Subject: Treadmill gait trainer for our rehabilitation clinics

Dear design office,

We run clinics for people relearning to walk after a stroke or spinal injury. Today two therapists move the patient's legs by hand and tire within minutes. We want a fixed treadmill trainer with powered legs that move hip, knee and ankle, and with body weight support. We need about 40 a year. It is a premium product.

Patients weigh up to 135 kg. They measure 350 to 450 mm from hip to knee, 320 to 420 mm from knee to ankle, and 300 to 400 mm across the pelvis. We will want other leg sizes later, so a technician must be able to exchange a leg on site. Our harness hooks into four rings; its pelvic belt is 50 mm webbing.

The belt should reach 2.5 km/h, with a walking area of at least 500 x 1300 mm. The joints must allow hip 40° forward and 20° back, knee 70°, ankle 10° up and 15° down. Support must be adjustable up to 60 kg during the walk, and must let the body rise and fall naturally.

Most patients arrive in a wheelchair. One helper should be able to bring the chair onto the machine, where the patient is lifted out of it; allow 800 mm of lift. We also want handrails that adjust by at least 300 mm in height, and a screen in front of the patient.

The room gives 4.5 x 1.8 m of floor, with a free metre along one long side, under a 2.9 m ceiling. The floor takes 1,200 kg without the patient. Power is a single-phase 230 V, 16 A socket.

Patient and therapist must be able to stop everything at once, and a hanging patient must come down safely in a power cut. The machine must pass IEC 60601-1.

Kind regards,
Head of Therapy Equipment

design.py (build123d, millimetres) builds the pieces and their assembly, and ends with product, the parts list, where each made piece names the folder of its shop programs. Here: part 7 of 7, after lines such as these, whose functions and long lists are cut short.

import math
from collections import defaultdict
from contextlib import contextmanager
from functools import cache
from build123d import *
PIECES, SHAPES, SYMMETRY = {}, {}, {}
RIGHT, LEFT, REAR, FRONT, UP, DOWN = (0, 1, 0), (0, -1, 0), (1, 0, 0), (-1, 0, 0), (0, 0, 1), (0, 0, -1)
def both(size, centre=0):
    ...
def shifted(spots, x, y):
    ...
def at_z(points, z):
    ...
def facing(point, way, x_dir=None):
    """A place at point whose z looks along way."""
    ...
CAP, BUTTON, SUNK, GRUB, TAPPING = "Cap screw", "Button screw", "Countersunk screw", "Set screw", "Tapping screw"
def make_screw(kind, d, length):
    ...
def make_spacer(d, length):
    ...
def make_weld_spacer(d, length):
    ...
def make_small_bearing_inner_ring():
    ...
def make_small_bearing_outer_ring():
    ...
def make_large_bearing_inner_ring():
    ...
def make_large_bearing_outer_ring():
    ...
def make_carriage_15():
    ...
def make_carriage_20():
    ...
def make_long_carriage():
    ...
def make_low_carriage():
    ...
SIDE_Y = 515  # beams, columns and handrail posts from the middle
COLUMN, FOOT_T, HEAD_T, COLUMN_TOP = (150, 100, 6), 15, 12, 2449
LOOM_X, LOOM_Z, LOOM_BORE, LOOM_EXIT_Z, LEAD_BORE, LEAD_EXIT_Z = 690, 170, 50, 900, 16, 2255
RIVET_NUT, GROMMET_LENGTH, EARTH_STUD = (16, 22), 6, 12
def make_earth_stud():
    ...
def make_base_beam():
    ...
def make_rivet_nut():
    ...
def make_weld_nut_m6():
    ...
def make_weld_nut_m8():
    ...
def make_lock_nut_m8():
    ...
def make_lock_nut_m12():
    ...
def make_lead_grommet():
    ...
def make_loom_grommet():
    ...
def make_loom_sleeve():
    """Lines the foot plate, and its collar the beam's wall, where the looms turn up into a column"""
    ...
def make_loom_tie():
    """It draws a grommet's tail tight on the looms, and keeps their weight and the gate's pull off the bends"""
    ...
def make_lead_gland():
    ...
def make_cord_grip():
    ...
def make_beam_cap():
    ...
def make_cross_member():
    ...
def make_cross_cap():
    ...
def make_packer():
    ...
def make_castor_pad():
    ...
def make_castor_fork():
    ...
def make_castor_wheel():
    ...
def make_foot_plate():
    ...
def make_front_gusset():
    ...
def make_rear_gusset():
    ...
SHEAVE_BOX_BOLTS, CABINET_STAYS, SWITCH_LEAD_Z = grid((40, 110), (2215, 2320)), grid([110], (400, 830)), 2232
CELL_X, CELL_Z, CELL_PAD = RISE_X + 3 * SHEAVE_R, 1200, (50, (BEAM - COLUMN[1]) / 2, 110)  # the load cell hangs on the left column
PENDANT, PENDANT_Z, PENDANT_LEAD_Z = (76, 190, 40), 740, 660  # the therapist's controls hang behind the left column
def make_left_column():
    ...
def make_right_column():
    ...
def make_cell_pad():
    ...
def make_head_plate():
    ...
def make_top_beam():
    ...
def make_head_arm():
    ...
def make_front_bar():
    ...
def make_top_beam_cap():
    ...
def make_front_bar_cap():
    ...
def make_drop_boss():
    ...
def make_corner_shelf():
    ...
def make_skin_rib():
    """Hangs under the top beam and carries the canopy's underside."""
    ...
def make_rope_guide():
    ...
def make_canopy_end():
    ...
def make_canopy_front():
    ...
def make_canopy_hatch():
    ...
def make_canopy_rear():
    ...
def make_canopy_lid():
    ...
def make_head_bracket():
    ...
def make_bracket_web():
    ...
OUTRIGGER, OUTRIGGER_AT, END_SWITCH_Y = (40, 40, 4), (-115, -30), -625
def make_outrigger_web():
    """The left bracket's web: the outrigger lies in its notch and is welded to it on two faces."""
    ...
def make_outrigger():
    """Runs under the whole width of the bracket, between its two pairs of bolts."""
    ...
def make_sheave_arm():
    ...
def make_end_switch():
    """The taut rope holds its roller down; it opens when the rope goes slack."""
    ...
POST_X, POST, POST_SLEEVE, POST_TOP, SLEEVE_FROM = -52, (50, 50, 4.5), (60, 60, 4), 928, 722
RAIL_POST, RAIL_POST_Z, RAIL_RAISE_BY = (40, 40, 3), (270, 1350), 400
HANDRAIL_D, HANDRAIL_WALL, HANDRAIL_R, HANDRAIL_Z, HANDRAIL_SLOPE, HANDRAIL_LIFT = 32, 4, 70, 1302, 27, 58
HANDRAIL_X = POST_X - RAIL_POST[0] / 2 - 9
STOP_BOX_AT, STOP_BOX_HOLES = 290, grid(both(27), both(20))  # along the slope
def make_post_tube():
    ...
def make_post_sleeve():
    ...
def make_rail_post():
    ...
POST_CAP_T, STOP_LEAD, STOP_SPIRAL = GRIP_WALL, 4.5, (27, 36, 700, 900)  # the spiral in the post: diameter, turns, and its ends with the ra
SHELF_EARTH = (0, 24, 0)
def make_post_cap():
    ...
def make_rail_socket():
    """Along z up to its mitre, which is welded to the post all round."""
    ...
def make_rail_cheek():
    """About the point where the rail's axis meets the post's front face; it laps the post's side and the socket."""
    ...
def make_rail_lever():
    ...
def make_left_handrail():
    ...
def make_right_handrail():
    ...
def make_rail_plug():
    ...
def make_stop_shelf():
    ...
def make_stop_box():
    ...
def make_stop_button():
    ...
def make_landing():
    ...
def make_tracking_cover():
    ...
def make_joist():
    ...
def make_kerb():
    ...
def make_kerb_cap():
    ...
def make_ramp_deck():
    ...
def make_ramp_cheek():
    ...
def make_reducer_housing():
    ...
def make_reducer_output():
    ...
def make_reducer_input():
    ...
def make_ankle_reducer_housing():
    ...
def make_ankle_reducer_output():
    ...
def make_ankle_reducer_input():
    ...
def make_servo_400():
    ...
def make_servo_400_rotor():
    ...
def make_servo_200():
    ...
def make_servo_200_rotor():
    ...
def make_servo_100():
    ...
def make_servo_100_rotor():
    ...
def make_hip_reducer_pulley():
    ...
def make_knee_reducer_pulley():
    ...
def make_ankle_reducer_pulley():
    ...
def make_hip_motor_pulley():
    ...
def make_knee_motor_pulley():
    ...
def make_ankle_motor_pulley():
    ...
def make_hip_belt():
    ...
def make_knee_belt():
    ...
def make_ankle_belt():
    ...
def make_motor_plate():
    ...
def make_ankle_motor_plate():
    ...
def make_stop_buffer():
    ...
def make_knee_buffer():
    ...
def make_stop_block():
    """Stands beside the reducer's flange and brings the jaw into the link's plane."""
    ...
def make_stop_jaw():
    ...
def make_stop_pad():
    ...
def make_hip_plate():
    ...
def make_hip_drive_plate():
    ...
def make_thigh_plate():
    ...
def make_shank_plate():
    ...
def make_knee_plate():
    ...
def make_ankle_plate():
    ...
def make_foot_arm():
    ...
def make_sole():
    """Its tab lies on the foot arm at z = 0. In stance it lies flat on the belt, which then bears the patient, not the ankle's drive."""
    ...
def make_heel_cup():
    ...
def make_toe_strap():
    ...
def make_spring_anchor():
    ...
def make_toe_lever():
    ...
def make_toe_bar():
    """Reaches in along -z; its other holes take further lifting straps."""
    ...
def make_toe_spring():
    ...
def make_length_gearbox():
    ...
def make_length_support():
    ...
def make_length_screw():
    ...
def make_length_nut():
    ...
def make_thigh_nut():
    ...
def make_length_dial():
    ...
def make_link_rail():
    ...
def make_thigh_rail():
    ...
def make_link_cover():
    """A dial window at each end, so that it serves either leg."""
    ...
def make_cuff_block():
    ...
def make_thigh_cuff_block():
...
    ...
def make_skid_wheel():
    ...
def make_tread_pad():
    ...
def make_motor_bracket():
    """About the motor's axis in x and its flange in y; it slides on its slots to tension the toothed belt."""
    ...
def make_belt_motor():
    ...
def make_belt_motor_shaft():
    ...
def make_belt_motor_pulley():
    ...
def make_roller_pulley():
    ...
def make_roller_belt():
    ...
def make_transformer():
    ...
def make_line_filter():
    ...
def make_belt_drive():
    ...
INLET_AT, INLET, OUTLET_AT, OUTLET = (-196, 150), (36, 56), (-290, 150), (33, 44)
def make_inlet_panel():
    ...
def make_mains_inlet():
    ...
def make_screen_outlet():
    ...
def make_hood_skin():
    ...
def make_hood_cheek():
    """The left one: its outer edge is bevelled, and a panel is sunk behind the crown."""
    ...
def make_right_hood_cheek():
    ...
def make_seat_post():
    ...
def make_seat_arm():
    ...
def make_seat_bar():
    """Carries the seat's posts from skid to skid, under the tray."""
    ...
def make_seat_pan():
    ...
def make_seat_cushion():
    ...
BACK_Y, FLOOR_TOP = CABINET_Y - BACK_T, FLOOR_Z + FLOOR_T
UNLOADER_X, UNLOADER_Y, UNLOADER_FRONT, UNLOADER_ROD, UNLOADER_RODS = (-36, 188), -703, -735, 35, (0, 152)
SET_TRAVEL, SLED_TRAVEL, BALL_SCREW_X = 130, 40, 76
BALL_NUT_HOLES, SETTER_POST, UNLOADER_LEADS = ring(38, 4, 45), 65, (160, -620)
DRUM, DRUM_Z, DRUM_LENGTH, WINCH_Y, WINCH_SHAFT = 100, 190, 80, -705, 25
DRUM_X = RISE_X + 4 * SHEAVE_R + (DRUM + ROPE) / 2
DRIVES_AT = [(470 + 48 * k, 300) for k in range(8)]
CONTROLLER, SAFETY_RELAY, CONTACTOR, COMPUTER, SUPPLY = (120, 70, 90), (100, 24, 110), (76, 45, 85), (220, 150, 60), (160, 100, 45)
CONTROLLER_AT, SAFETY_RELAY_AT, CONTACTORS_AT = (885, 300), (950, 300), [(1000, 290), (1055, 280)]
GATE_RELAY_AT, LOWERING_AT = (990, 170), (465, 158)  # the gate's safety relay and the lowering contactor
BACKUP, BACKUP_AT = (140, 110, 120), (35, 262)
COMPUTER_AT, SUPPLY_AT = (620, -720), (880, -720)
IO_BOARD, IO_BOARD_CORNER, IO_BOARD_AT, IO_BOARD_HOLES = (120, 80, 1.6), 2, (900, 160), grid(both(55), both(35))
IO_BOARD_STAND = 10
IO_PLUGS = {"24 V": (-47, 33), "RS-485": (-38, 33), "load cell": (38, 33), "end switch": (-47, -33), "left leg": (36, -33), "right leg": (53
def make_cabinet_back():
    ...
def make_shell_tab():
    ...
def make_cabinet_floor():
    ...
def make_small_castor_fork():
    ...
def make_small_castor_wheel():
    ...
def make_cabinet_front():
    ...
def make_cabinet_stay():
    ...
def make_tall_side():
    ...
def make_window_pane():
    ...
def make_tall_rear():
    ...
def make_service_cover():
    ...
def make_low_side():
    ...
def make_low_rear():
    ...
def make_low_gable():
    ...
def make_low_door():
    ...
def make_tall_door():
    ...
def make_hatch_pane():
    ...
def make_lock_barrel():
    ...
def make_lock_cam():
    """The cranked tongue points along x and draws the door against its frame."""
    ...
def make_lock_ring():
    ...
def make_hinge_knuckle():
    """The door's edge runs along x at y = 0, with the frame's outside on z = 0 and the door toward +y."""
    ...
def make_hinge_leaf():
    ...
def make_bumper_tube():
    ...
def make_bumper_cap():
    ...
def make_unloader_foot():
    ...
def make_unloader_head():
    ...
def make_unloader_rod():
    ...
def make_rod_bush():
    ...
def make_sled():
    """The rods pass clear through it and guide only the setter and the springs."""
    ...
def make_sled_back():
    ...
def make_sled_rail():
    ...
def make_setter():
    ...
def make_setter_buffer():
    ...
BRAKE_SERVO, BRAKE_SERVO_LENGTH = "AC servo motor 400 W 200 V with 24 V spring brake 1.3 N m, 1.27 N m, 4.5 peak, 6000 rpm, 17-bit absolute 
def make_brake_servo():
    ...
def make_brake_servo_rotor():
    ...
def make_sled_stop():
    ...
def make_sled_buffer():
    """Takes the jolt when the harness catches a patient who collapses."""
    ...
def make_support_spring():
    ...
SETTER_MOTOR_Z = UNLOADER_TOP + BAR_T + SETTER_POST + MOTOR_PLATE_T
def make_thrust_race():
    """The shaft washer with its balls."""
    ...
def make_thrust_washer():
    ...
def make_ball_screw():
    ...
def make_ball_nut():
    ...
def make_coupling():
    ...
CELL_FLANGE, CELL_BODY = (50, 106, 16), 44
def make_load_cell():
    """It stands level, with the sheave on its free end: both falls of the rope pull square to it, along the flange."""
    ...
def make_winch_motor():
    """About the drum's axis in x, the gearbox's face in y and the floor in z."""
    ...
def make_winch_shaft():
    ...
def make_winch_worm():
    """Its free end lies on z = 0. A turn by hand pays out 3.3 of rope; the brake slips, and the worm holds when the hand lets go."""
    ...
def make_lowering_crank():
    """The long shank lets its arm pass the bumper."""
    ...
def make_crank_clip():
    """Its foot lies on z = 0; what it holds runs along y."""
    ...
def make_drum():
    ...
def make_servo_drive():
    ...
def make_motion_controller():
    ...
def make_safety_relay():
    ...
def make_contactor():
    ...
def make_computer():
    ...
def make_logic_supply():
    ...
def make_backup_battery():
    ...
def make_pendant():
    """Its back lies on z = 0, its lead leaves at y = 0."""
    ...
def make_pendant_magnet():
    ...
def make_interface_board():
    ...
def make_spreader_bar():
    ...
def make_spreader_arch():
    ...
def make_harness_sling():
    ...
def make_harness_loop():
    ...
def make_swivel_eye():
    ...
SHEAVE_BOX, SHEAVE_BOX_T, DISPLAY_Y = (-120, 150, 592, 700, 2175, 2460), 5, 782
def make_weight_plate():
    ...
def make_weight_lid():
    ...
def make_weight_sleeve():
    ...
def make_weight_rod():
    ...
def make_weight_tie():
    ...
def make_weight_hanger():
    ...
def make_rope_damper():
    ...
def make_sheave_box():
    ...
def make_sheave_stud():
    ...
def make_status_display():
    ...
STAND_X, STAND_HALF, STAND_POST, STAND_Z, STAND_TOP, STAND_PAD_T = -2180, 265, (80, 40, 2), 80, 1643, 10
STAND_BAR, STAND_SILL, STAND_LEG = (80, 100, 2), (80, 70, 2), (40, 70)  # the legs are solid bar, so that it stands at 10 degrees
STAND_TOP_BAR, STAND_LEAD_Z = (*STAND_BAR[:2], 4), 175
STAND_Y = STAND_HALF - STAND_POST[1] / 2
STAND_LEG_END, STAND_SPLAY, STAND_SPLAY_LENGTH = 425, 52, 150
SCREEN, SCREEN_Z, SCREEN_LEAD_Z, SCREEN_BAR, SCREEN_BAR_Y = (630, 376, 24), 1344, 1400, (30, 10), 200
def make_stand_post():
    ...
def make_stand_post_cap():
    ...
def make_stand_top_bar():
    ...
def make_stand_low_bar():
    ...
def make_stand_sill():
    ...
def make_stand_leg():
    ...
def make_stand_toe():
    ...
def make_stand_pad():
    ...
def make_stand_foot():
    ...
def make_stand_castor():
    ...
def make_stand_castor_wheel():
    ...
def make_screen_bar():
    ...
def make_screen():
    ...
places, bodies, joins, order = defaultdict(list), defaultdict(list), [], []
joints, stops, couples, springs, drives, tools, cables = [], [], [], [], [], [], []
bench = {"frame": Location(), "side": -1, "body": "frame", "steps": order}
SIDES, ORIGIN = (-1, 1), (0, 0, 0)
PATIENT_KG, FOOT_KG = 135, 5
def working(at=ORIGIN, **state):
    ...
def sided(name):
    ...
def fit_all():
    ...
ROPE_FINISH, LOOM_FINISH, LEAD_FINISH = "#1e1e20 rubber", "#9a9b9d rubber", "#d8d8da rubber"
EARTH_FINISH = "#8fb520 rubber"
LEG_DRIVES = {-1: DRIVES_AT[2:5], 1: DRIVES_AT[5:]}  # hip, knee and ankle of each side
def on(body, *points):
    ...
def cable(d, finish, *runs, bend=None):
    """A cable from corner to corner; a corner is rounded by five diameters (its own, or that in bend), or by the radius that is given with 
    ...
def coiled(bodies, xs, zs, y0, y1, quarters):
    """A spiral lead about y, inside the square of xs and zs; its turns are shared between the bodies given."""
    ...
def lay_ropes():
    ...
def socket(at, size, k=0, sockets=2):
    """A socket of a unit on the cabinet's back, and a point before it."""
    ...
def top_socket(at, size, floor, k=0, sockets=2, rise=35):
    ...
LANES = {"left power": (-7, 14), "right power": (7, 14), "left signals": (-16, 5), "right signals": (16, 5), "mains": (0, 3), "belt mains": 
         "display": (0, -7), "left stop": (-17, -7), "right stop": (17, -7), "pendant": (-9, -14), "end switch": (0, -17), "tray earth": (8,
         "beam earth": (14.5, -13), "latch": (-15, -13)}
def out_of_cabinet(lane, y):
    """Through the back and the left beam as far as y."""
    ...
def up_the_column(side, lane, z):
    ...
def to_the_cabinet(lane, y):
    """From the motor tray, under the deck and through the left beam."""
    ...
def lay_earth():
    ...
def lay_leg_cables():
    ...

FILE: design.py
def lay_stop_lead():
    """Two channels and earth. Between the gland and the grip it is a spiral, which pays out for the rail's whole rise."""
    side, rail, lane = bench["side"], sided("handrail"), sided("stop")
    diameter, turns, low, high = STOP_SPIRAL
    with working(side=-1):
        fixed = on("frame", *socket(SAFETY_RELAY_AT, SAFETY_RELAY, (side + 1) // 2, 4), (SAFETY_RELAY_AT[0], -770, 200), *out_of_cabinet(lane, side * (SIDE_Y - 30)),
                   (POST_X + 110, side * (SIDE_Y - 30), LOOM_Z + LANES[lane][1]), (POST_X + 60, side * SIDE_Y, LOOM_Z), (POST_X, side * SIDE_Y, LOOM_Z), (POST_X, side * SIDE_Y, low - 80))
    with working(facing((POST_X, -SIDE_Y, 0), LEFT)):
        spiral = coiled(["frame", rail], both(diameter / 2), both(diameter / 2), low, high, 4 * turns - 1)
    crest, top = RAIL_POST_Z[1] + 30, HANDRAIL_D / 2
    with working(Pos(HANDRAIL_X, -SIDE_Y, HANDRAIL_Z) * Rot(0, -HANDRAIL_SLOPE, 0)):
        along = on(rail, (-30, 0, top + 8), (90 - STOP_BOX_AT, 0, top + 8), (60 - STOP_BOX_AT, 0, top + 16), (34 - STOP_BOX_AT, 0, top + 16))
        y, stud = SHELF_EARTH[1], top - EARTH_STUD
        cable(3, EARTH_FINISH, along[-1:], on(rail, (58 - STOP_BOX_AT, y, top + 16), (58 - STOP_BOX_AT, y, stud - 16), (-STOP_BOX_AT, y, stud - 16), (-STOP_BOX_AT, y, stud)))
    cable(STOP_LEAD, LEAD_FINISH, fixed, spiral, on(rail, (POST_X, -SIDE_Y, high + 80), (POST_X, -SIDE_Y, crest), (POST_X - 42, -SIDE_Y, crest)), along)


def lay_pendant_lead():
    """A spiral lead, so that the therapist can take the pendant to the patient's side."""
    x, half = COLUMN[0] + PENDANT[2] / 2, 20
    with working(facing((0, -SIDE_Y, 0), LEFT)):
        hanging = on("frame", (x, PENDANT_Z, 0), (x + 70, PENDANT_Z - 50, -half)) + coiled(["frame"], both(half, x + 50)[::-1], both(half), PENDANT_Z - 100, PENDANT_Z - 260, 79)
    inside = on("frame", (x + 30, -SIDE_Y + half, PENDANT_Z - 310), (x - 5, -SIDE_Y + half, PENDANT_Z - 310), (x + 8, -SIDE_Y, PENDANT_LEAD_Z), (COLUMN[0] - 20, -SIDE_Y, PENDANT_LEAD_Z),
                *up_the_column(-1, "pendant", PENDANT_LEAD_Z - 20)[::-1], (SAFETY_RELAY_AT[0] - 20, -765, 215))
    cable(6, LEAD_FINISH, hanging, inside, on("frame", *socket(SAFETY_RELAY_AT, SAFETY_RELAY, 2, 4)[::-1]))
    cable(4, LOOM_FINISH, on("frame", *socket(SAFETY_RELAY_AT, SAFETY_RELAY, 2, 4), *socket(CONTROLLER_AT, CONTROLLER, 1, 3)[::-1]))


def lay_cables():
    lay_ropes()
    lay_earth()
    for side in SIDES:
        with working(side=side):
            lay_leg_cables()
            lay_stop_lead()
    lay_pendant_lead()
    line_in, line_out = (top_socket(FILTER_AT, FILTER, TREAD_Z, k, rise=75) for k in (0, 1))
    primary, secondary = ([(TRANSFORMER_AT[0] + x, TRANSFORMER_AT[1] - 50, TREAD_Z + z) for z in (TRANSFORMER_HEIGHT, 180)] for x in (30, 55))
    drive_bus, drive_in, drive_out = (top_socket(BELT_DRIVE_AT, BELT_DRIVE, TREAD_Z, k, 3, 55 - 10 * k) for k in range(3))
    relay_in, relay_out = (socket(SAFETY_RELAY_AT, SAFETY_RELAY, k, 4) for k in (2, 3))
    gate_latch, gate_logic, gate_in, gate_out = (socket(GATE_RELAY_AT, SAFETY_RELAY, k, 4) for k in range(4))
    lowering_in, lowering_out = (socket(LOWERING_AT, CONTACTOR, k) for k in range(2))
    board = {name: [(IO_BOARD_AT[0] + x + 1, y, IO_BOARD_AT[1] + z) for y in (BACK_Y - IO_BOARD_STAND - 9, -632 - 7 * k)] for k, (name, (x, z)) in enumerate(IO_PLUGS.items())}
    computer = [top_socket(COMPUTER_AT, COMPUTER, FLOOR_TOP, k, 4, 22) for k in range(4)]
    mains, logic = (top_socket(SUPPLY_AT, SUPPLY, FLOOR_TOP, k) for k in (0, 1))
    backup_in, backup_winch, backup_logic = (socket(BACKUP_AT, BACKUP, k, 3) for k in range(3))
    motor_way, cell_way = shifted([(4, -2), (-6, 4)], *UNLOADER_LEADS)
    leg_top, post_x, motor_z = STAND_Z + STAND_LEG[1] + 4, STAND_X + STAND_POST[0] / 2, SETTER_MOTOR_Z + BRAKE_SERVO_LENGTH - 9
    for d, *points in (
            (8, (INLET_X + 28, *INLET_AT), (INLET_X + 60, *INLET_AT), (INLET_X + 60, INLET_AT[0] - 30, line_in[1][2]), *line_in[::-1]),
            (8, *line_out, (line_out[1][0], -280, 290), (primary[1][0], 100, 290), *primary[::-1]),
            (8, *drive_in, *to_the_cabinet("belt mains", 75), (CONTACTORS_AT[1][0], -775, 210), *socket(CONTACTORS_AT[1], CONTACTOR)[::-1]),
            (6, *drive_bus, *to_the_cabinet("belt bus", 45), *socket(DRIVES_AT[0], SERVO_DRIVE, 2, 4)[::-1]),
            (8, *drive_out, (TREAD_MOTOR[0], 0, drive_out[1][2]), (TREAD_MOTOR[0], 0, ROLLER_Z), (TREAD_MOTOR[0], TREAD_FLANGE_Y + 240, ROLLER_Z)),
            (10, *secondary, *to_the_cabinet("mains", 60), (CONTACTORS_AT[0][0], -770, 220), *socket(CONTACTORS_AT[0], CONTACTOR)[::-1]),
            (6, *socket(CONTACTORS_AT[0], CONTACTOR, 1), *socket(CONTACTORS_AT[1], CONTACTOR, 1)[::-1]),
            (6, *socket(CONTACTORS_AT[1], CONTACTOR), (1030, -775, 290), (DRIVES_AT[-1][0] + 40, -775, 318), *socket(DRIVES_AT[-1], SERVO_DRIVE, 2, 4)[::-1]),
            *[(6, *socket(a, SERVO_DRIVE, 1 + k % 2, 4), *socket(b, SERVO_DRIVE, 1 + k % 2, 4)[::-1]) for k, (a, b) in enumerate(zip(DRIVES_AT, DRIVES_AT[1:]))],
            (5, *socket(CONTROLLER_AT, CONTROLLER, 2, 3), (CONTROLLER_AT[0] - 30, -750, 352), *socket(DRIVES_AT[-1], SERVO_DRIVE, 3, 4)[::-1]),
            (5, *relay_out, (985, -735, 325), *socket(CONTACTORS_AT[0], CONTACTOR, 1)[::-1]),
            (5, *relay_out, (900, -775, 368), (DRIVES_AT[1][0] + 50, -775, 368), *socket(DRIVES_AT[1], SERVO_DRIVE, 3, 4)[::-1]),
            (5, *relay_out, (GATE_RELAY_AT[0] + 15, -755, 250), *gate_in[::-1]),
            (5, *gate_out, (900, -765, 338), *socket(DRIVES_AT[-1], SERVO_DRIVE, 3, 4)[::-1]),
            (5, *logic, (gate_logic[1][0] - 35, -770, gate_logic[1][2]), *gate_logic[::-1]),
            (5, *relay_in, (900, -780, 228), (LOWERING_AT[0], -780, 228), (LOWERING_AT[0], -780, lowering_in[1][2]), *lowering_in[::-1]),
            (6, *socket(CONTACTORS_AT[1], CONTACTOR), (1030, -790, 246), (LOWERING_AT[0] + 40, -790, 246), (LOWERING_AT[0] + 10, -755, lowering_out[1][2]), *lowering_out[::-1]),
            (6, *lowering_out, (LOWERING_AT[0] - 20, -765, 230), *socket(DRIVES_AT[0], SERVO_DRIVE, 1, 4)[::-1]),
            (5, *logic, (relay_in[1][0] + 20, -760, 240), *relay_in[::-1]),
            *[(6, *socket(at, SERVO_DRIVE, 0, 4), socket(three[1], SERVO_DRIVE, 0, 4)[1]) for three in LEG_DRIVES.values() for at in three[::2]],
            (6, backup_in[0], (BACKUP_AT[0], -790, backup_in[0][2]), (BACKUP_AT[0], -790, 290), (75, -790, 310), (CONTACTORS_AT[0][0] - 60, -790, 310), *socket(CONTACTORS_AT[0], CONTACTOR)[::-1]),
            (6, *backup_winch, (BACKUP_AT[0], backup_winch[1][1], 322), (75, -780, 322), (LOWERING_AT[0] - 35, -780, 322), (LOWERING_AT[0] - 35, -765, LOWERING_AT[1]), *lowering_in[::-1]),
            (6, *backup_logic, (75, -790, 334), (mains[1][0], -790, 334), (mains[1][0], -790, 200), *mains[::-1]),
            (5, *logic, (logic[1][0], -740, 230), *socket(CONTROLLER_AT, CONTROLLER, 0, 3)[::-1]),
            (5, *logic, *board["24 V"][::-1]),
            (4, *board["RS-485"], (CONTROLLER_AT[0] - 22, -730, 225), *socket(CONTROLLER_AT, CONTROLLER, 1, 3)[::-1]),
            *[(4, *board[name], (850, -700, 150), (LEG_DRIVES[side][1][0] + 30, -755, 200), socket(LEG_DRIVES[side][1], SERVO_DRIVE, 0, 4)[1]) for side, name in zip(SIDES, ("left leg", "right leg"))],
            (5, *logic, (760, -770, 160), *computer[3][::-1]),
            (5, *computer[2], (CONTROLLER_AT[0] - 30, -760, 210), *socket(CONTROLLER_AT, CONTROLLER, 1, 3)[::-1]),
            (8, *socket(DRIVES_AT[0], SERVO_DRIVE, 0, 4), (DRUM_X + 230, WINCH_Y - 48, DRUM_Z + 74)),
            (8, *socket(DRIVES_AT[1], SERVO_DRIVE, 3, 4), (400, -745, 360), *at_z([motor_way], 360), *at_z([motor_way], motor_z), (BALL_SCREW_X + 70, UNLOADER_Y, motor_z), (BALL_SCREW_X + 25, UNLOADER_Y, motor_z)),
            (4, *board["load cell"], (820, -770, 205), (420, -770, 330), *at_z([cell_way], 330), *at_z([cell_way], CELL_Z), (CELL_X + CELL_BODY / 2, cell_way[1], CELL_Z)),
            (5, *board["end switch"], (790, -655, 150), *up_the_column(-1, "end switch", SWITCH_LEAD_Z - 60), (20, -SIDE_Y, SWITCH_LEAD_Z), (-22, -SIDE_Y, SWITCH_LEAD_Z), (-22, -SIDE_Y - 56, SWITCH_LEAD_Z + 30),
             (-22, -SIDE_Y - 56, COLUMN_TOP - 62), (-148, END_SWITCH_Y, COLUMN_TOP - 68), (-148, END_SWITCH_Y, COLUMN_TOP - 45)),
            (4, *gate_latch, (GATE_RELAY_AT[0], -785, gate_latch[1][2]), (SAFETY_RELAY_AT[0] - 30, -785, 190), *up_the_column(-1, "latch", LATCH_LEAD_Z - 60), (COLUMN[0] - 45, LATCH[1], LATCH_LEAD_Z), (LATCH[0] - LATCH_SENSOR[0] / 2, LATCH[1], LATCH_LEAD_Z)),
            (7, *computer[1], *up_the_column(1, "display", LEAD_EXIT_Z), (COLUMN[0] / 2, SHEAVE_BOX[3], LEAD_EXIT_Z)),
            (6, *secondary, (-1470, OUTLET_AT[0], 290), (-1475, *OUTLET_AT), (INLET_X + 28, *OUTLET_AT)),
            (6.8, (INLET_X + 10, OUTLET_AT[0], OUTLET_AT[1] - 10), (-1608, OUTLET_AT[0], OUTLET_AT[1] - 10), (-1608, OUTLET_AT[0] + 60, 90), (-1608, 270, 90), (-1675, 255, 140), (STAND_X + STAND_LEG_END + 35, STAND_Y - 8, leg_top + 10),
             (STAND_X + STAND_LEG_END - 40, STAND_Y, leg_top), (post_x + 130, STAND_Y, leg_top), (post_x + 80, STAND_Y, STAND_LEAD_Z), (post_x, STAND_Y, STAND_LEAD_Z), (post_x, STAND_Y, SCREEN_LEAD_Z), (STAND_X + STAND_POST[0] + SCREEN_BAR[1], STAND_Y, SCREEN_LEAD_Z))):
        cable(d, LOOM_FINISH, on("frame", *points))


# One stride from heel strike: hip flexion, knee flexion, ankle lift, and the float. While a foot bears alone its sole lies flat on the belt
STRIDE = [(19, 5, -6, -14), (14, 14, 0, -12), (6, 10, 4, -5), (-2, 5, 7, -5), (-10, 5, 15, -13),
          (-16, 26, 15, -14), (-8, 46, 12, -12), (6, 58, 10, -5), (20, 54, 10, -5), (27, 30, 4, -13)]
STRIDE_ROLL = 1100  # degrees of the roller


def stride(phase):
    move = {"treadmill": phase * STRIDE_ROLL // len(STRIDE), "float": STRIDE[phase % len(STRIDE)][3]}
    move["sled"] = SLED_TRAVEL / 2 - move["float"] / 2
    for side, lag in (("left", 0), ("right", len(STRIDE) // 2)):
        hip, knee, ankle, _ = STRIDE[(phase + lag) % len(STRIDE)]
        move.update({f"{side} hip": hip, f"{side} knee": -knee, f"{side} ankle": ankle})
    return {"move": move, "seconds": 0.2, "steady": True}


if __name__ == "__main__":
    fit_all()
    lay_cables()
    assembly = Compound(children=[
        *[at * make_small_bearing_inner_ring() for at in places["Small bearing inner ring"]],  # Small bearing inner ring
        *[at * make_small_bearing_outer_ring() for at in places["Small bearing outer ring"]],  # Small bearing outer ring
        *[at * make_large_bearing_inner_ring() for at in places["Large bearing inner ring"]],  # Large bearing inner ring
        *[at * make_large_bearing_outer_ring() for at in places["Large bearing outer ring"]],  # Large bearing outer ring
        *[at * make_carriage_15() for at in places["Carriage 15"]],  # Carriage 15
        *[at * make_carriage_20() for at in places["Carriage 20"]],  # Carriage 20
        *[at * make_long_carriage() for at in places["Long carriage"]],  # Long carriage
        *[at * make_low_carriage() for at in places["Low carriage"]],  # Low carriage
        *[at * make_earth_stud() for at in places["Earth stud"]],  # Earth stud
        *[at * make_base_beam() for at in places["Base beam"]],  # Base beam
        *[at * make_rivet_nut() for at in places["Rivet nut"]],  # Rivet nut
        *[at * make_weld_nut_m6() for at in places["Weld nut M6"]],  # Weld nut M6
        *[at * make_weld_nut_m8() for at in places["Weld nut M8"]],  # Weld nut M8
        *[at * make_lock_nut_m8() for at in places["Lock nut M8"]],  # Lock nut M8
        *[at * make_lock_nut_m12() for at in places["Lock nut M12"]],  # Lock nut M12
        *[at * make_lead_grommet() for at in places["Lead grommet"]],  # Lead grommet
        *[at * make_loom_grommet() for at in places["Loom grommet"]],  # Loom grommet
        *[at * make_loom_sleeve() for at in places["Loom sleeve"]],  # Loom sleeve
        *[at * make_loom_tie() for at in places["Loom tie"]],  # Loom tie
        *[at * make_lead_gland() for at in places["Lead gland"]],  # Lead gland
        *[at * make_cord_grip() for at in places["Cord grip"]],  # Cord grip
        *[at * make_beam_cap() for at in places["Beam cap"]],  # Beam cap
        *[at * make_cross_member() for at in places["Cross member"]],  # Cross member
        *[at * make_cross_cap() for at in places["Cross cap"]],  # Cross cap
        *[at * make_packer() for at in places["Packer"]],  # Packer
        *[at * make_castor_pad() for at in places["Castor pad"]],  # Castor pad
        *[at * make_castor_fork() for at in places["Castor fork"]],  # Castor fork
        *[at * make_castor_wheel() for at in places["Castor wheel"]],  # Castor wheel
        *[at * make_foot_plate() for at in places["Foot plate"]],  # Foot plate
        *[at * make_front_gusset() for at in places["Front gusset"]],  # Front gusset
        *[at * make_rear_gusset() for at in places["Rear gusset"]],  # Rear gusset
        *[at * make_left_column() for at in places["Left column"]],  # Left column
        *[at * make_right_column() for at in places["Right column"]],  # Right column
        *[at * make_cell_pad() for at in places["Cell pad"]],  # Cell pad
        *[at * make_head_plate() for at in places["Head plate"]],  # Head plate
        *[at * make_top_beam() for at in places["Top beam"]],  # Top beam
        *[at * make_head_arm() for at in places["Head arm"]],  # Head arm
        *[at * make_front_bar() for at in places["Front bar"]],  # Front bar
        *[at * make_top_beam_cap() for at in places["Top beam cap"]],  # Top beam cap
        *[at * make_front_bar_cap() for at in places["Front bar cap"]],  # Front bar cap
        *[at * make_drop_boss() for at in places["Drop boss"]],  # Drop boss
        *[at * make_corner_shelf() for at in places["Corner shelf"]],  # Corner shelf
        *[at * make_skin_rib() for at in places["Skin rib"]],  # Skin rib
        *[at * make_rope_guide() for at in places["Rope guide"]],  # Rope guide
        *[at * make_canopy_end() for at in places["Canopy end"]],  # Canopy end
        *[at * make_canopy_front() for at in places["Canopy front"]],  # Canopy front
        *[at * make_canopy_hatch() for at in places["Canopy hatch"]],  # Canopy hatch
        *[at * make_canopy_rear() for at in places["Canopy rear"]],  # Canopy rear
        *[at * make_canopy_lid() for at in places["Canopy lid"]],  # Canopy lid
        *[at * make_head_bracket() for at in places["Head bracket"]],  # Head bracket
        *[at * make_bracket_web() for at in places["Bracket web"]],  # Bracket web
        *[at * make_outrigger_web() for at in places["Outrigger web"]],  # Outrigger web
        *[at * make_outrigger() for at in places["Outrigger"]],  # Outrigger
        *[at * make_sheave_arm() for at in places["Sheave arm"]],  # Sheave arm
        *[at * make_end_switch() for at in places["End switch"]],  # End switch
        *[at * make_post_tube() for at in places["Post tube"]],  # Post tube
        *[at * make_post_sleeve() for at in places["Post sleeve"]],  # Post sleeve
        *[at * make_rail_post() for at in places["Rail post"]],  # Rail post
        *[at * make_post_cap() for at in places["Post cap"]],  # Post cap
        *[at * make_rail_socket() for at in places["Rail socket"]],  # Rail socket
        *[at * make_rail_cheek() for at in places["Rail cheek"]],  # Rail cheek
        *[at * make_rail_lever() for at in places["Rail lever"]],  # Rail lever
        *[at * make_left_handrail() for at in places["Left handrail"]],  # Left handrail
        *[at * make_right_handrail() for at in places["Right handrail"]],  # Right handrail
        *[at * make_rail_plug() for at in places["Rail plug"]],  # Rail plug
        *[at * make_stop_shelf() for at in places["Stop shelf"]],  # Stop shelf
        *[at * make_stop_box() for at in places["Stop box"]],  # Stop box
        *[at * make_stop_button() for at in places["Stop button"]],  # Stop button
        *[at * make_landing() for at in places["Landing"]],  # Landing
        *[at * make_tracking_cover() for at in places["Tracking cover"]],  # Tracking cover
        *[at * make_joist() for at in places["Joist"]],  # Joist
        *[at * make_kerb() for at in places["Kerb"]],  # Kerb
        *[at * make_kerb_cap() for at in places["Kerb cap"]],  # Kerb cap
        *[at * make_ramp_deck() for at in places["Ramp deck"]],  # Ramp deck
        *[at * make_ramp_cheek() for at in places["Ramp cheek"]],  # Ramp cheek
        *[at * make_reducer_housing() for at in places["Reducer housing"]],  # Reducer housing
        *[at * make_reducer_output() for at in places["Reducer output"]],  # Reducer output
        *[at * make_reducer_input() for at in places["Reducer input"]],  # Reducer input
        *[at * make_ankle_reducer_housing() for at in places["Ankle reducer housing"]],  # Ankle reducer housing
        *[at * make_ankle_reducer_output() for at in places["Ankle reducer output"]],  # Ankle reducer output
        *[at * make_ankle_reducer_input() for at in places["Ankle reducer input"]],  # Ankle reducer input
        *[at * make_servo_400() for at in places["Servo 400"]],  # Servo 400
        *[at * make_servo_400_rotor() for at in places["Servo 400 rotor"]],  # Servo 400 rotor
        *[at * make_servo_200() for at in places["Servo 200"]],  # Servo 200
        *[at * make_servo_200_rotor() for at in places["Servo 200 rotor"]],  # Servo 200 rotor
        *[at * make_servo_100() for at in places["Servo 100"]],  # Servo 100
        *[at * make_servo_100_rotor() for at in places["Servo 100 rotor"]],  # Servo 100 rotor
        *[at * make_hip_reducer_pulley() for at in places["Hip reducer pulley"]],  # Hip reducer pulley
        *[at * make_knee_reducer_pulley() for at in places["Knee reducer pulley"]],  # Knee reducer pulley
        *[at * make_ankle_reducer_pulley() for at in places["Ankle reducer pulley"]],  # Ankle reducer pulley
        *[at * make_hip_motor_pulley() for at in places["Hip motor pulley"]],  # Hip motor pulley
        *[at * make_knee_motor_pulley() for at in places["Knee motor pulley"]],  # Knee motor pulley
        *[at * make_ankle_motor_pulley() for at in places["Ankle motor pulley"]],  # Ankle motor pulley
        *[at * make_hip_belt() for at in places["Hip belt"]],  # Hip belt
        *[at * make_knee_belt() for at in places["Knee belt"]],  # Knee belt
        *[at * make_ankle_belt() for at in places["Ankle belt"]],  # Ankle belt
        *[at * make_motor_plate() for at in places["Motor plate"]],  # Motor plate
        *[at * make_ankle_motor_plate() for at in places["Ankle motor plate"]],  # Ankle motor plate
        *[at * make_stop_buffer() for at in places["Stop buffer"]],  # Stop buffer
        *[at * make_knee_buffer() for at in places["Knee buffer"]],  # Knee buffer
        *[at * make_stop_block() for at in places["Stop block"]],  # Stop block
        *[at * make_stop_jaw() for at in places["Stop jaw"]],  # Stop jaw
        *[at * make_stop_pad() for at in places["Stop pad"]],  # Stop pad
        *[at * make_hip_plate() for at in places["Hip plate"]],  # Hip plate
        *[at * make_hip_drive_plate() for at in places["Hip drive plate"]],  # Hip drive plate
        *[at * make_thigh_plate() for at in places["Thigh plate"]],  # Thigh plate
        *[at * make_shank_plate() for at in places["Shank plate"]],  # Shank plate
        *[at * make_knee_plate() for at in places["Knee plate"]],  # Knee plate
        *[at * make_ankle_plate() for at in places["Ankle plate"]],  # Ankle plate
        *[at * make_foot_arm() for at in places["Foot arm"]],  # Foot arm
        *[at * make_sole() for at in places["Sole"]],  # Sole
        *[at * make_heel_cup() for at in places["Heel cup"]],  # Heel cup
        *[at * make_toe_strap() for at in places["Toe strap"]],  # Toe strap
        *[at * make_spring_anchor() for at in places["Spring anchor"]],  # Spring anchor
        *[at * make_toe_lever() for at in places["Toe lever"]],  # Toe lever
        *[at * make_toe_bar() for at in places["Toe bar"]],  # Toe bar
        *[at * make_toe_spring() for at in places["Toe spring"]],  # Toe spring
        *[at * make_length_gearbox() for at in places["Length gearbox"]],  # Length gearbox
        *[at * make_length_support() for at in places["Length support"]],  # Length support
        *[at * make_length_screw() for at in places["Length screw"]],  # Length screw
        *[at * make_length_nut() for at in places["Length nut"]],  # Length nut
        *[at * make_thigh_nut() for at in places["Thigh nut"]],  # Thigh nut
        *[at * make_length_dial() for at in places["Length dial"]],  # Length dial
        *[at * make_link_rail() for at in places["Link rail"]],  # Link rail
        *[at * make_thigh_rail() for at in places["Thigh rail"]],  # Thigh rail
        *[at * make_link_cover() for at in places["Link cover"]],  # Link cover
        *[at * make_cuff_block() for at in places["Cuff block"]],  # Cuff block
        *[at * make_thigh_cuff_block() for at in places["Thigh cuff block"]],  # Thigh cuff block
        *[at * make_cuff_rod() for at in places["Cuff rod"]],  # Cuff rod
        *[at * make_cuff_lever() for at in places["Cuff lever"]],  # Cuff lever
        *[at * make_cuff() for at in places["Cuff"]],  # Cuff
        *[at * make_thigh_cuff() for at in places["Thigh cuff"]],  # Thigh cuff
        *[at * make_cuff_liner() for at in places["Cuff liner"]],  # Cuff liner
        *[at * make_thigh_cuff_liner() for at in places["Thigh cuff liner"]],  # Thigh cuff liner
        *[at * make_cuff_strap() for at in places["Cuff strap"]],  # Cuff strap
        *[at * make_thigh_cuff_strap() for at in places["Thigh cuff strap"]],  # Thigh cuff strap
        *[at * make_belt_loop() for at in places["Belt loop"]],  # Belt loop
        *[at * make_left_hip_cover() for at in places["Left hip cover"]],  # Left hip cover
        *[at * make_right_hip_cover() for at in places["Right hip cover"]],  # Right hip cover
        *[at * make_left_knee_cover() for at in places["Left knee cover"]],  # Left knee cover
        *[at * make_right_knee_cover() for at in places["Right knee cover"]],  # Right knee cover
        *[at * make_knee_inner_plate() for at in places["Knee inner plate"]],  # Knee inner plate
        *[at * make_ankle_inner_plate() for at in places["Ankle inner plate"]],  # Ankle inner plate
        *[at * make_sensor_cap() for at in places["Sensor cap"]],  # Sensor cap
        *[at * make_ankle_guard() for at in places["Ankle guard"]],  # Ankle guard
        *[at * make_sensor_board() for at in places["Sensor board"]],  # Sensor board
        *[at * make_sensor_magnet() for at in places["Sensor magnet"]],  # Sensor magnet
        *[at * make_leg_socket() for at in places["Leg socket"]],  # Leg socket
        *[at * make_signal_socket() for at in places["Signal socket"]],  # Signal socket
        *[at * make_cable_tie() for at in places["Cable tie"]],  # Cable tie
        *[at * make_gate_plate() for at in places["Gate plate"]],  # Gate plate
        *[at * make_gate_wing() for at in places["Gate wing"]],  # Gate wing
        *[at * make_gate_tube() for at in places["Gate tube"]],  # Gate tube
        *[at * make_hinge_post() for at in places["Hinge post"]],  # Hinge post
        *[at * make_hinge_bush() for at in places["Hinge bush"]],  # Hinge bush
        *[at * make_hinge_pin() for at in places["Hinge pin"]],  # Hinge pin

        *[at * make_lower_hinge_lug() for at in places["Lower hinge lug"]],  # Lower hinge lug
        *[at * make_upper_hinge_lug() for at in places["Upper hinge lug"]],  # Upper hinge lug
        *[at * make_latch_keeper() for at in places["Latch keeper"]],  # Latch keeper
        *[at * make_latch_sensor() for at in places["Latch sensor"]],  # Latch sensor
        *[at * make_catch_body() for at in places["Catch body"]],  # Catch body
        *[at * make_catch_pin() for at in places["Catch pin"]],  # Catch pin
        *[at * make_gate_pad() for at in places["Gate pad"]],  # Gate pad
        *[at * make_gate_buffer() for at in places["Gate buffer"]],  # Gate buffer
        *[at * make_leg_dowel() for at in places["Leg dowel"]],  # Leg dowel
        *[at * make_latch_bolt() for at in places["Latch bolt"]],  # Latch bolt
        *[at * make_latch_spring() for at in places["Latch spring"]],  # Latch spring
        *[at * make_latch_handle() for at in places["Latch handle"]],  # Latch handle
        *[at * make_latch_collar() for at in places["Latch collar"]],  # Latch collar
        *[at * make_depth_wall() for at in places["Depth wall"]],  # Depth wall
        *[at * make_depth_end_plate() for at in places["Depth end plate"]],  # Depth end plate
        *[at * make_depth_arm() for at in places["Depth arm"]],  # Depth arm
        *[at * make_depth_rail() for at in places["Depth rail"]],  # Depth rail
        *[at * make_screw_bush() for at in places["Screw bush"]],  # Screw bush
        *[at * make_depth_screw() for at in places["Depth screw"]],  # Depth screw
        *[at * make_depth_nut() for at in places["Depth nut"]],  # Depth nut
        *[at * make_depth_release() for at in places["Depth release"]],  # Depth release
        *[at * make_depth_marker() for at in places["Depth marker"]],  # Depth marker
        *[at * make_crank() for at in places["Crank"]],  # Crank
        *[at * make_mast_plate() for at in places["Mast plate"]],  # Mast plate
        *[at * make_mast_side_bar() for at in places["Mast side bar"]],  # Mast side bar
        *[at * make_mast_bottom_bar() for at in places["Mast bottom bar"]],  # Mast bottom bar
        *[at * make_mast_limit_bar() for at in places["Mast limit bar"]],  # Mast limit bar
        *[at * make_conduit_stop() for at in places["Conduit stop"]],  # Conduit stop
        *[at * make_mast_top_bar() for at in places["Mast top bar"]],  # Mast top bar
        *[at * make_mast_cheek() for at in places["Mast cheek"]],  # Mast cheek
        *[at * make_mast_sheave() for at in places["Mast sheave"]],  # Mast sheave
        *[at * make_sheave() for at in places["Sheave"]],  # Sheave
        *[at * make_rope_keeper() for at in places["Rope keeper"]],  # Rope keeper
        *[at * make_tie_rod() for at in places["Tie rod"]],  # Tie rod
        *[at * make_height_rail() for at in places["Height rail"]],  # Height rail
        *[at * make_jack_housing() for at in places["Jack housing"]],  # Jack housing
        *[at * make_jack_screw() for at in places["Jack screw"]],  # Jack screw
        *[at * make_jack_shaft() for at in places["Jack shaft"]],  # Jack shaft
        *[at * make_jack_nut() for at in places["Jack nut"]],  # Jack nut
        *[at * make_shaft_block() for at in places["Shaft block"]],  # Shaft block
        *[at * make_large_handwheel() for at in places["Large handwheel"]],  # Large handwheel
        *[at * make_small_handwheel() for at in places["Small handwheel"]],  # Small handwheel
        *[at * make_cable_duct() for at in places["Cable duct"]],  # Cable duct
        *[at * make_carriage_plate() for at in places["Carriage plate"]],  # Carriage plate
        *[at * make_float_rail() for at in places["Float rail"]],  # Float rail
        *[at * make_float_stop() for at in places["Float stop"]],  # Float stop
        *[at * make_float_rod() for at in places["Float rod"]],  # Float rod
        *[at * make_spring_bar() for at in places["Spring bar"]],  # Spring bar
        *[at * make_float_lug() for at in places["Float lug"]],  # Float lug
        *[at * make_float_spring() for at in places["Float spring"]],  # Float spring
        *[at * make_float_plate() for at in places["Float plate"]],  # Float plate
        *[at * make_rope_eye() for at in places["Rope eye"]],  # Rope eye
        *[at * make_spring_eye() for at in places["Spring eye"]],  # Spring eye
        *[at * make_width_rail() for at in places["Width rail"]],  # Width rail
        *[at * make_saddle() for at in places["Saddle"]],  # Saddle
        *[at * make_hip_mount() for at in places["Hip mount"]],  # Hip mount
        *[at * make_width_block() for at in places["Width block"]],  # Width block
        *[at * make_width_screw() for at in places["Width screw"]],  # Width screw
        *[at * make_width_nut() for at in places["Width nut"]],  # Width nut
        *[at * make_left_tread_rail() for at in places["Left tread rail"]],  # Left tread rail
        *[at * make_right_tread_rail() for at in places["Right tread rail"]],  # Right tread rail
        *[at * make_belt_baffle() for at in places["Belt baffle"]],  # Belt baffle
        *[at * make_take_up_block() for at in places["Take-up block"]],  # Take-up block
        *[at * make_roller_tube() for at in places["Roller tube"]],  # Roller tube
        *[at * make_roller_hub() for at in places["Roller hub"]],  # Roller hub
        *[at * make_roller_axle() for at in places["Roller axle"]],  # Roller axle
        *[at * make_axle_sleeve() for at in places["Axle sleeve"]],  # Axle sleeve
        *[at * make_deck() for at in places["Deck"]],  # Deck
        *[at * make_deck_felt() for at in places["Deck felt"]],  # Deck felt
        *[at * make_deck_slider() for at in places["Deck slider"]],  # Deck slider
        *[at * make_walking_belt() for at in places["Walking belt"]],  # Walking belt
        *[at * make_left_foot_rail() for at in places["Left foot rail"]],  # Left foot rail
        *[at * make_right_foot_rail() for at in places["Right foot rail"]],  # Right foot rail
        *[at * make_motor_tray() for at in places["Motor tray"]],  # Motor tray
        *[at * make_skid() for at in places["Skid"]],  # Skid
        *[at * make_skid_wheel() for at in places["Skid wheel"]],  # Skid wheel
        *[at * make_tread_pad() for at in places["Tread pad"]],  # Tread pad
        *[at * make_motor_bracket() for at in places["Motor bracket"]],  # Motor bracket
        *[at * make_belt_motor() for at in places["Belt motor"]],  # Belt motor
        *[at * make_belt_motor_shaft() for at in places["Belt motor shaft"]],  # Belt motor shaft
        *[at * make_belt_motor_pulley() for at in places["Belt motor pulley"]],  # Belt motor pulley
        *[at * make_roller_pulley() for at in places["Roller pulley"]],  # Roller pulley
        *[at * make_roller_belt() for at in places["Roller belt"]],  # Roller belt
        *[at * make_transformer() for at in places["Transformer"]],  # Transformer
        *[at * make_line_filter() for at in places["Line filter"]],  # Line filter
        *[at * make_belt_drive() for at in places["Belt drive"]],  # Belt drive
        *[at * make_inlet_panel() for at in places["Inlet panel"]],  # Inlet panel
        *[at * make_mains_inlet() for at in places["Mains inlet"]],  # Mains inlet
        *[at * make_screen_outlet() for at in places["Screen outlet"]],  # Screen outlet
        *[at * make_hood_skin() for at in places["Hood skin"]],  # Hood skin
        *[at * make_hood_cheek() for at in places["Hood cheek"]],  # Hood cheek
        *[at * make_right_hood_cheek() for at in places["Right hood cheek"]],  # Right hood cheek
        *[at * make_seat_post() for at in places["Seat post"]],  # Seat post
        *[at * make_seat_arm() for at in places["Seat arm"]],  # Seat arm
        *[at * make_seat_bar() for at in places["Seat bar"]],  # Seat bar
        *[at * make_seat_pan() for at in places["Seat pan"]],  # Seat pan
        *[at * make_seat_cushion() for at in places["Seat cushion"]],  # Seat cushion
        *[at * make_cabinet_back() for at in places["Cabinet back"]],  # Cabinet back
        *[at * make_shell_tab() for at in places["Shell tab"]],  # Shell tab
        *[at * make_cabinet_floor() for at in places["Cabinet floor"]],  # Cabinet floor
        *[at * make_small_castor_fork() for at in places["Small castor fork"]],  # Small castor fork
        *[at * make_small_castor_wheel() for at in places["Small castor wheel"]],  # Small castor wheel
        *[at * make_cabinet_front() for at in places["Cabinet front"]],  # Cabinet front
        *[at * make_cabinet_stay() for at in places["Cabinet stay"]],  # Cabinet stay
        *[at * make_tall_side() for at in places["Tall side"]],  # Tall side
        *[at * make_window_pane() for at in places["Window pane"]],  # Window pane
        *[at * make_tall_rear() for at in places["Tall rear"]],  # Tall rear
        *[at * make_service_cover() for at in places["Service cover"]],  # Service cover
        *[at * make_low_side() for at in places["Low side"]],  # Low side
        *[at * make_low_rear() for at in places["Low rear"]],  # Low rear
        *[at * make_low_gable() for at in places["Low gable"]],  # Low gable
        *[at * make_low_door() for at in places["Low door"]],  # Low door
        *[at * make_tall_door() for at in places["Tall door"]],  # Tall door
        *[at * make_hatch_pane() for at in places["Hatch pane"]],  # Hatch pane
        *[at * make_lock_barrel() for at in places["Lock barrel"]],  # Lock barrel
        *[at * make_lock_cam() for at in places["Lock cam"]],  # Lock cam
        *[at * make_lock_ring() for at in places["Lock ring"]],  # Lock ring
        *[at * make_hinge_knuckle() for at in places["Hinge knuckle"]],  # Hinge knuckle
        *[at * make_hinge_leaf() for at in places["Hinge leaf"]],  # Hinge leaf
        *[at * make_bumper_tube() for at in places["Bumper tube"]],  # Bumper tube
        *[at * make_bumper_cap() for at in places["Bumper cap"]],  # Bumper cap
        *[at * make_unloader_foot() for at in places["Unloader foot"]],  # Unloader foot
        *[at * make_unloader_head() for at in places["Unloader head"]],  # Unloader head
        *[at * make_unloader_rod() for at in places["Unloader rod"]],  # Unloader rod
        *[at * make_rod_bush() for at in places["Rod bush"]],  # Rod bush
        *[at * make_sled() for at in places["Sled"]],  # Sled
        *[at * make_sled_back() for at in places["Sled back"]],  # Sled back
        *[at * make_sled_rail() for at in places["Sled rail"]],  # Sled rail
        *[at * make_setter() for at in places["Setter"]],  # Setter
        *[at * make_setter_buffer() for at in places["Setter buffer"]],  # Setter buffer
        *[at * make_brake_servo() for at in places["Brake servo"]],  # Brake servo
        *[at * make_brake_servo_rotor() for at in places["Brake servo rotor"]],  # Brake servo rotor
        *[at * make_sled_stop() for at in places["Sled stop"]],  # Sled stop
        *[at * make_sled_buffer() for at in places["Sled buffer"]],  # Sled buffer
        *[at * make_support_spring() for at in places["Support spring"]],  # Support spring
        *[at * make_thrust_race() for at in places["Thrust race"]],  # Thrust race
        *[at * make_thrust_washer() for at in places["Thrust washer"]],  # Thrust washer
        *[at * make_ball_screw() for at in places["Ball screw"]],  # Ball screw
        *[at * make_ball_nut() for at in places["Ball nut"]],  # Ball nut
        *[at * make_coupling() for at in places["Coupling"]],  # Coupling
        *[at * make_load_cell() for at in places["Load cell"]],  # Load cell
        *[at * make_winch_motor() for at in places["Winch motor"]],  # Winch motor
        *[at * make_winch_shaft() for at in places["Winch shaft"]],  # Winch shaft
        *[at * make_winch_worm() for at in places["Winch worm"]],  # Winch worm
        *[at * make_lowering_crank() for at in places["Lowering crank"]],  # Lowering crank
        *[at * make_crank_clip() for at in places["Crank clip"]],  # Crank clip
        *[at * make_drum() for at in places["Drum"]],  # Drum
        *[at * make_servo_drive() for at in places["Servo drive"]],  # Servo drive
        *[at * make_motion_controller() for at in places["Motion controller"]],  # Motion controller
        *[at * make_safety_relay() for at in places["Safety relay"]],  # Safety relay
        *[at * make_contactor() for at in places["Contactor"]],  # Contactor
        *[at * make_computer() for at in places["Computer"]],  # Computer
        *[at * make_logic_supply() for at in places["Logic supply"]],  # Logic supply
        *[at * make_backup_battery() for at in places["Backup battery"]],  # Backup battery
        *[at * make_pendant() for at in places["Pendant"]],  # Pendant
        *[at * make_pendant_magnet() for at in places["Pendant magnet"]],  # Pendant magnet
        *[at * make_interface_board() for at in places["Interface board"]],  # Interface board
        *[at * make_spreader_bar() for at in places["Spreader bar"]],  # Spreader bar
        *[at * make_spreader_arch() for at in places["Spreader arch"]],  # Spreader arch
        *[at * make_harness_sling() for at in places["Harness sling"]],  # Harness sling
        *[at * make_harness_loop() for at in places["Harness loop"]],  # Harness loop
        *[at * make_swivel_eye() for at in places["Swivel eye"]],  # Swivel eye
        *[at * make_weight_plate() for at in places["Weight plate"]],  # Weight plate
        *[at * make_weight_lid() for at in places["Weight lid"]],  # Weight lid
        *[at * make_weight_sleeve() for at in places["Weight sleeve"]],  # Weight sleeve
        *[at * make_weight_rod() for at in places["Weight rod"]],  # Weight rod
        *[at * make_weight_tie() for at in places["Weight tie"]],  # Weight tie
        *[at * make_weight_hanger() for at in places["Weight hanger"]],  # Weight hanger
        *[at * make_rope_damper() for at in places["Rope damper"]],  # Rope damper
        *[at * make_sheave_box() for at in places["Sheave box"]],  # Sheave box
        *[at * make_sheave_stud() for at in places["Sheave stud"]],  # Sheave stud
        *[at * make_status_display() for at in places["Status display"]],  # Status display
        *[at * make_stand_post() for at in places["Stand post"]],  # Stand post
        *[at * make_stand_post_cap() for at in places["Stand post cap"]],  # Stand post cap
        *[at * make_stand_top_bar() for at in places["Stand top bar"]],  # Stand top bar
        *[at * make_stand_low_bar() for at in places["Stand low bar"]],  # Stand low bar
        *[at * make_stand_sill() for at in places["Stand sill"]],  # Stand sill
        *[at * make_stand_leg() for at in places["Stand leg"]],  # Stand leg
        *[at * make_stand_toe() for at in places["Stand toe"]],  # Stand toe
        *[at * make_stand_pad() for at in places["Stand pad"]],  # Stand pad
        *[at * make_stand_foot() for at in places["Stand foot"]],  # Stand foot
        *[at * make_stand_castor() for at in places["Stand castor"]],  # Stand castor
        *[at * make_stand_castor_wheel() for at in places["Stand castor wheel"]],  # Stand castor wheel
        *[at * make_screen_bar() for at in places["Screen bar"]],  # Screen bar
        *[at * make_screen() for at in places["Screen"]],  # Screen
        *[at * make_screw(BUTTON, 3, 10) for at in places["Button screw M3x10"]],  # Button screw M3x10
        *[at * make_screw(BUTTON, 4, 8) for at in places["Button screw M4x8"]],  # Button screw M4x8
        *[at * make_screw(BUTTON, 4, 10) for at in places["Button screw M4x10"]],  # Button screw M4x10
        *[at * make_screw(BUTTON, 4, 30) for at in places["Button screw M4x30"]],  # Button screw M4x30
        *[at * make_screw(BUTTON, 5, 12) for at in places["Button screw M5x12"]],  # Button screw M5x12
        *[at * make_screw(BUTTON, 5, 20) for at in places["Button screw M5x20"]],  # Button screw M5x20
        *[at * make_screw(BUTTON, 6, 16) for at in places["Button screw M6x16"]],  # Button screw M6x16
        *[at * make_screw(BUTTON, 6, 20) for at in places["Button screw M6x20"]],  # Button screw M6x20
        *[at * make_screw(BUTTON, 6, 25) for at in places["Button screw M6x25"]],  # Button screw M6x25
        *[at * make_screw(BUTTON, 6, 50) for at in places["Button screw M6x50"]],  # Button screw M6x50
        *[at * make_screw(BUTTON, 8, 40) for at in places["Button screw M8x40"]],  # Button screw M8x40
        *[at * make_screw(CAP, 2.5, 8) for at in places["Cap screw M2.5x8"]],  # Cap screw M2.5x8
        *[at * make_screw(CAP, 2.5, 16) for at in places["Cap screw M2.5x16"]],  # Cap screw M2.5x16
        *[at * make_screw(CAP, 3, 16) for at in places["Cap screw M3x16"]],  # Cap screw M3x16
        *[at * make_screw(CAP, 4, 16) for at in places["Cap screw M4x16"]],  # Cap screw M4x16
        *[at * make_screw(CAP, 4, 20) for at in places["Cap screw M4x20"]],  # Cap screw M4x20
        *[at * make_screw(CAP, 4, 35) for at in places["Cap screw M4x35"]],  # Cap screw M4x35
        *[at * make_screw(CAP, 4, 55) for at in places["Cap screw M4x55"]],  # Cap screw M4x55
        *[at * make_screw(CAP, 4, 80) for at in places["Cap screw M4x80"]],  # Cap screw M4x80
        *[at * make_screw(CAP, 5, 16) for at in places["Cap screw M5x16"]],  # Cap screw M5x16
        *[at * make_screw(CAP, 5, 20) for at in places["Cap screw M5x20"]],  # Cap screw M5x20
        *[at * make_screw(CAP, 6, 16) for at in places["Cap screw M6x16"]],  # Cap screw M6x16
        *[at * make_screw(CAP, 6, 25) for at in places["Cap screw M6x25"]],  # Cap screw M6x25
        *[at * make_screw(CAP, 6, 30) for at in places["Cap screw M6x30"]],  # Cap screw M6x30
        *[at * make_screw(CAP, 6, 40) for at in places["Cap screw M6x40"]],  # Cap screw M6x40
        *[at * make_screw(CAP, 6, 60) for at in places["Cap screw M6x60"]],  # Cap screw M6x60
        *[at * make_screw(CAP, 8, 20) for at in places["Cap screw M8x20"]],  # Cap screw M8x20
        *[at * make_screw(CAP, 8, 30) for at in places["Cap screw M8x30"]],  # Cap screw M8x30
        *[at * make_screw(CAP, 8, 60) for at in places["Cap screw M8x60"]],  # Cap screw M8x60
        *[at * make_screw(CAP, 8, 120) for at in places["Cap screw M8x120"]],  # Cap screw M8x120
        *[at * make_screw(CAP, 10, 35) for at in places["Cap screw M10x35"]],  # Cap screw M10x35
        *[at * make_screw(CAP, 12, 35) for at in places["Cap screw M12x35"]],  # Cap screw M12x35
        *[at * make_screw(CAP, 12, 50) for at in places["Cap screw M12x50"]],  # Cap screw M12x50
        *[at * make_screw(SUNK, 4, 16) for at in places["Countersunk screw M4x16"]],  # Countersunk screw M4x16
        *[at * make_screw(SUNK, 4, 20) for at in places["Countersunk screw M4x20"]],  # Countersunk screw M4x20
        *[at * make_screw(SUNK, 5, 25) for at in places["Countersunk screw M5x25"]],  # Countersunk screw M5x25
        *[at * make_screw(SUNK, 6, 20) for at in places["Countersunk screw M6x20"]],  # Countersunk screw M6x20
        *[at * make_screw(SUNK, 6, 55) for at in places["Countersunk screw M6x55"]],  # Countersunk screw M6x55
        *[at * make_screw(GRUB, 4, 8) for at in places["Set screw M4x8"]],  # Set screw M4x8
        *[at * make_screw(GRUB, 5, 8) for at in places["Set screw M5x8"]],  # Set screw M5x8
        *[at * make_screw(GRUB, 8, 35) for at in places["Set screw M8x35"]],  # Set screw M8x35
        *[at * make_spacer(2.5, 3) for at in places["Spacer 2.5x3"]],  # Spacer 2.5x3
        *[at * make_spacer(2.5, 12) for at in places["Spacer 2.5x12"]],  # Spacer 2.5x12
        *[at * make_spacer(3, 10) for at in places["Spacer 3x10"]],  # Spacer 3x10
        *[at * make_spacer(4, 20) for at in places["Spacer 4x20"]],  # Spacer 4x20
        *[at * make_spacer(4, 40) for at in places["Spacer 4x40"]],  # Spacer 4x40
        *[at * make_spacer(4, 44) for at in places["Spacer 4x44"]],  # Spacer 4x44
        *[at * make_spacer(4, 65) for at in places["Spacer 4x65"]],  # Spacer 4x65
        *[at * make_spacer(6, 27) for at in places["Spacer 6x27"]],  # Spacer 6x27
        *[at * make_spacer(6, 41) for at in places["Spacer 6x41"]],  # Spacer 6x41
        *[at * make_spacer(8, 28) for at in places["Spacer 8x28"]],  # Spacer 8x28
        *[at * make_spacer(12, 4) for at in places["Spacer 12x4"]],  # Spacer 12x4
        *[at * make_spacer(12, 6) for at in places["Spacer 12x6"]],  # Spacer 12x6
        *[at * make_spacer(16, 50) for at in places["Spacer 16x50"]],  # Spacer 16x50
        *[at * make_screw(TAPPING, 3.5, 13) for at in places["Tapping screw 3.5x13"]],  # Tapping screw 3.5x13
        *[at * make_screw(TAPPING, 3.5, 22) for at in places["Tapping screw 3.5x22"]],  # Tapping screw 3.5x22
        *[at * make_weld_spacer(6, 12.5) for at in places["Weld spacer 6x12.5"]],  # Weld spacer 6x12.5
        *[at * make_weld_spacer(6, 27) for at in places["Weld spacer 6x27"]],  # Weld spacer 6x27
        *[at * make_weld_spacer(6, 51) for at in places["Weld spacer 6x51"]],  # Weld spacer 6x51
    ])

    stand = bodies.pop("stand")
    fitted = {"winch": 360, "unloading": 70, "height": -LOWER_BY, "left width": 40, "right width": 40}
    upright = {name: 0 for name in stride(0)["move"] if name != "treadmill"}
    product = {
        "name": "Treadmill gait trainer with powered legs",
        "yearly": 40,

        "pieces": PIECES,
        "bodies": {"frame": bodies.pop("frame") + stand, **bodies},
        "beside": stand,
        "joins": joins,
        "joints": joints,
        "stops": stops,
        "couples": couples,
        "springs": springs,
        # Rails: 230 V from the inlet through its breaker, the line filter and the isolating transformer; the controller keeps the draw under 10 A.
        #   The motors never give their ratings together: walking at full speed with full unloading takes about 1500 W, and the winch then rests.
        #   Earth, by weld studs: inlet to motor tray to cabinet back; from there to the shell and its two doors, to the gate, and to both beams, each with a strap to its column.
        #   The handrails have theirs in the stop leads, and the legs in the power looms.
        #   230 V through two contactors in series to the nine drives; 230 V 2 A through the backup battery to the logic supply, and to the lowering contactor.
        #   The winch's drive has the third pole of the two mains contactors and a lead of its own, so that the backup battery can feed no other drive.
        #   The lowering contactor's coil runs through their mirror contacts, and its own lies in the first safety relay's reset loop: mains and backup never meet.
        #   24 V 10 A from the logic supply for computer, controller, both safety relays, the contactors' coils, boards, pendant and both brakes.
        #   The feedback screen's cord plugs into an outlet that is fused at 1 A, is gripped where it enters the stand, and earths the stand.
        # Motors and their encoders: belt motor by the belt drive (17 A peak); winch and unloader, each with its brake, by servo drives 1 and 2;
        #   hips, knees and ankles by servo drives 3 to 8 (13 A peak). Each leg has a power loom (10 x 1 mm2, screened) to its 9-pole socket with leading earth,
        #   and a signal loom for encoders and joint boards to its 19-pole socket; leads run on from there through the covers.
        #   Power and bus loop from drive to drive, and the bus on to the belt drive; the link to the winch's drive carries no power.
        #   Torque-off has two loops in these links, one for winch and unloader and one for legs and belt; each link is drawn as one lead
        # Sensors: the six joint boards (5 V, 15 mA) by the signal looms, the load cell and the end switch by leads of their own, all to the interface board.
        #   The end switch stops the winch when the rope goes slack; its absolute encoder and the load cell stop it at the top.
        # The pendant sets speed and support, starts and ends the walk and works the hoist; its reset key re-arms the safety relays.
        # The latch sensor (24 V) has a lead to the second safety relay, which follows the first: legs and belt get no torque unless the gate's bolt is home.
        #   Winch and unloader hang on the first relay alone, so that the patient is lifted from the wheelchair with the gate open.
        # Both stop buttons open the first safety relay, which drops torque on all drives, then both mains contactors; the brakes of winch and unloader close by their springs.
        #   After a stop or a power cut, the pendant's lowering key, while held, pulls in the lowering contactor, which feeds the winch alone from the backup battery
        #   and frees its torque by the third pole: 300 mm in about 6 seconds.
        #   With no electrics at all, the hand crank on the winch's worm lowers the patient: 300 mm in 90 turns, at about 25 N.
        # The status display has one lead; the feedback screen gets its video by radio. There is no fan.
        "cables": cables,
        "drives": drives,
        "tools": tools,
        "order": order,  # every screw on the legs, the carrier and the rope's path goes in with medium thread lock
        "show": [{"move": fitted, "seconds": 1.2}, *[stride(phase) for phase in range(1, 2 * len(STRIDE) + 1)], {"move": {**upright, **dict.fromkeys(fitted, 0)}, "seconds": 1}],
        "carries": [{"on": ["Spreader bar-1"], "newtons": 10 * PATIENT_KG}, {"on": ["Deck slider-1"], "newtons": 10 * PATIENT_KG}, {"on": ["Landing-1"], "newtons": 2500}, {"on": ["Seat cushion-1"], "newtons": 1000}],
        "spec": {"grams": 950000, "volts": 230, "watts": 2300, "size": [3955, 1610, 2570]},
    }
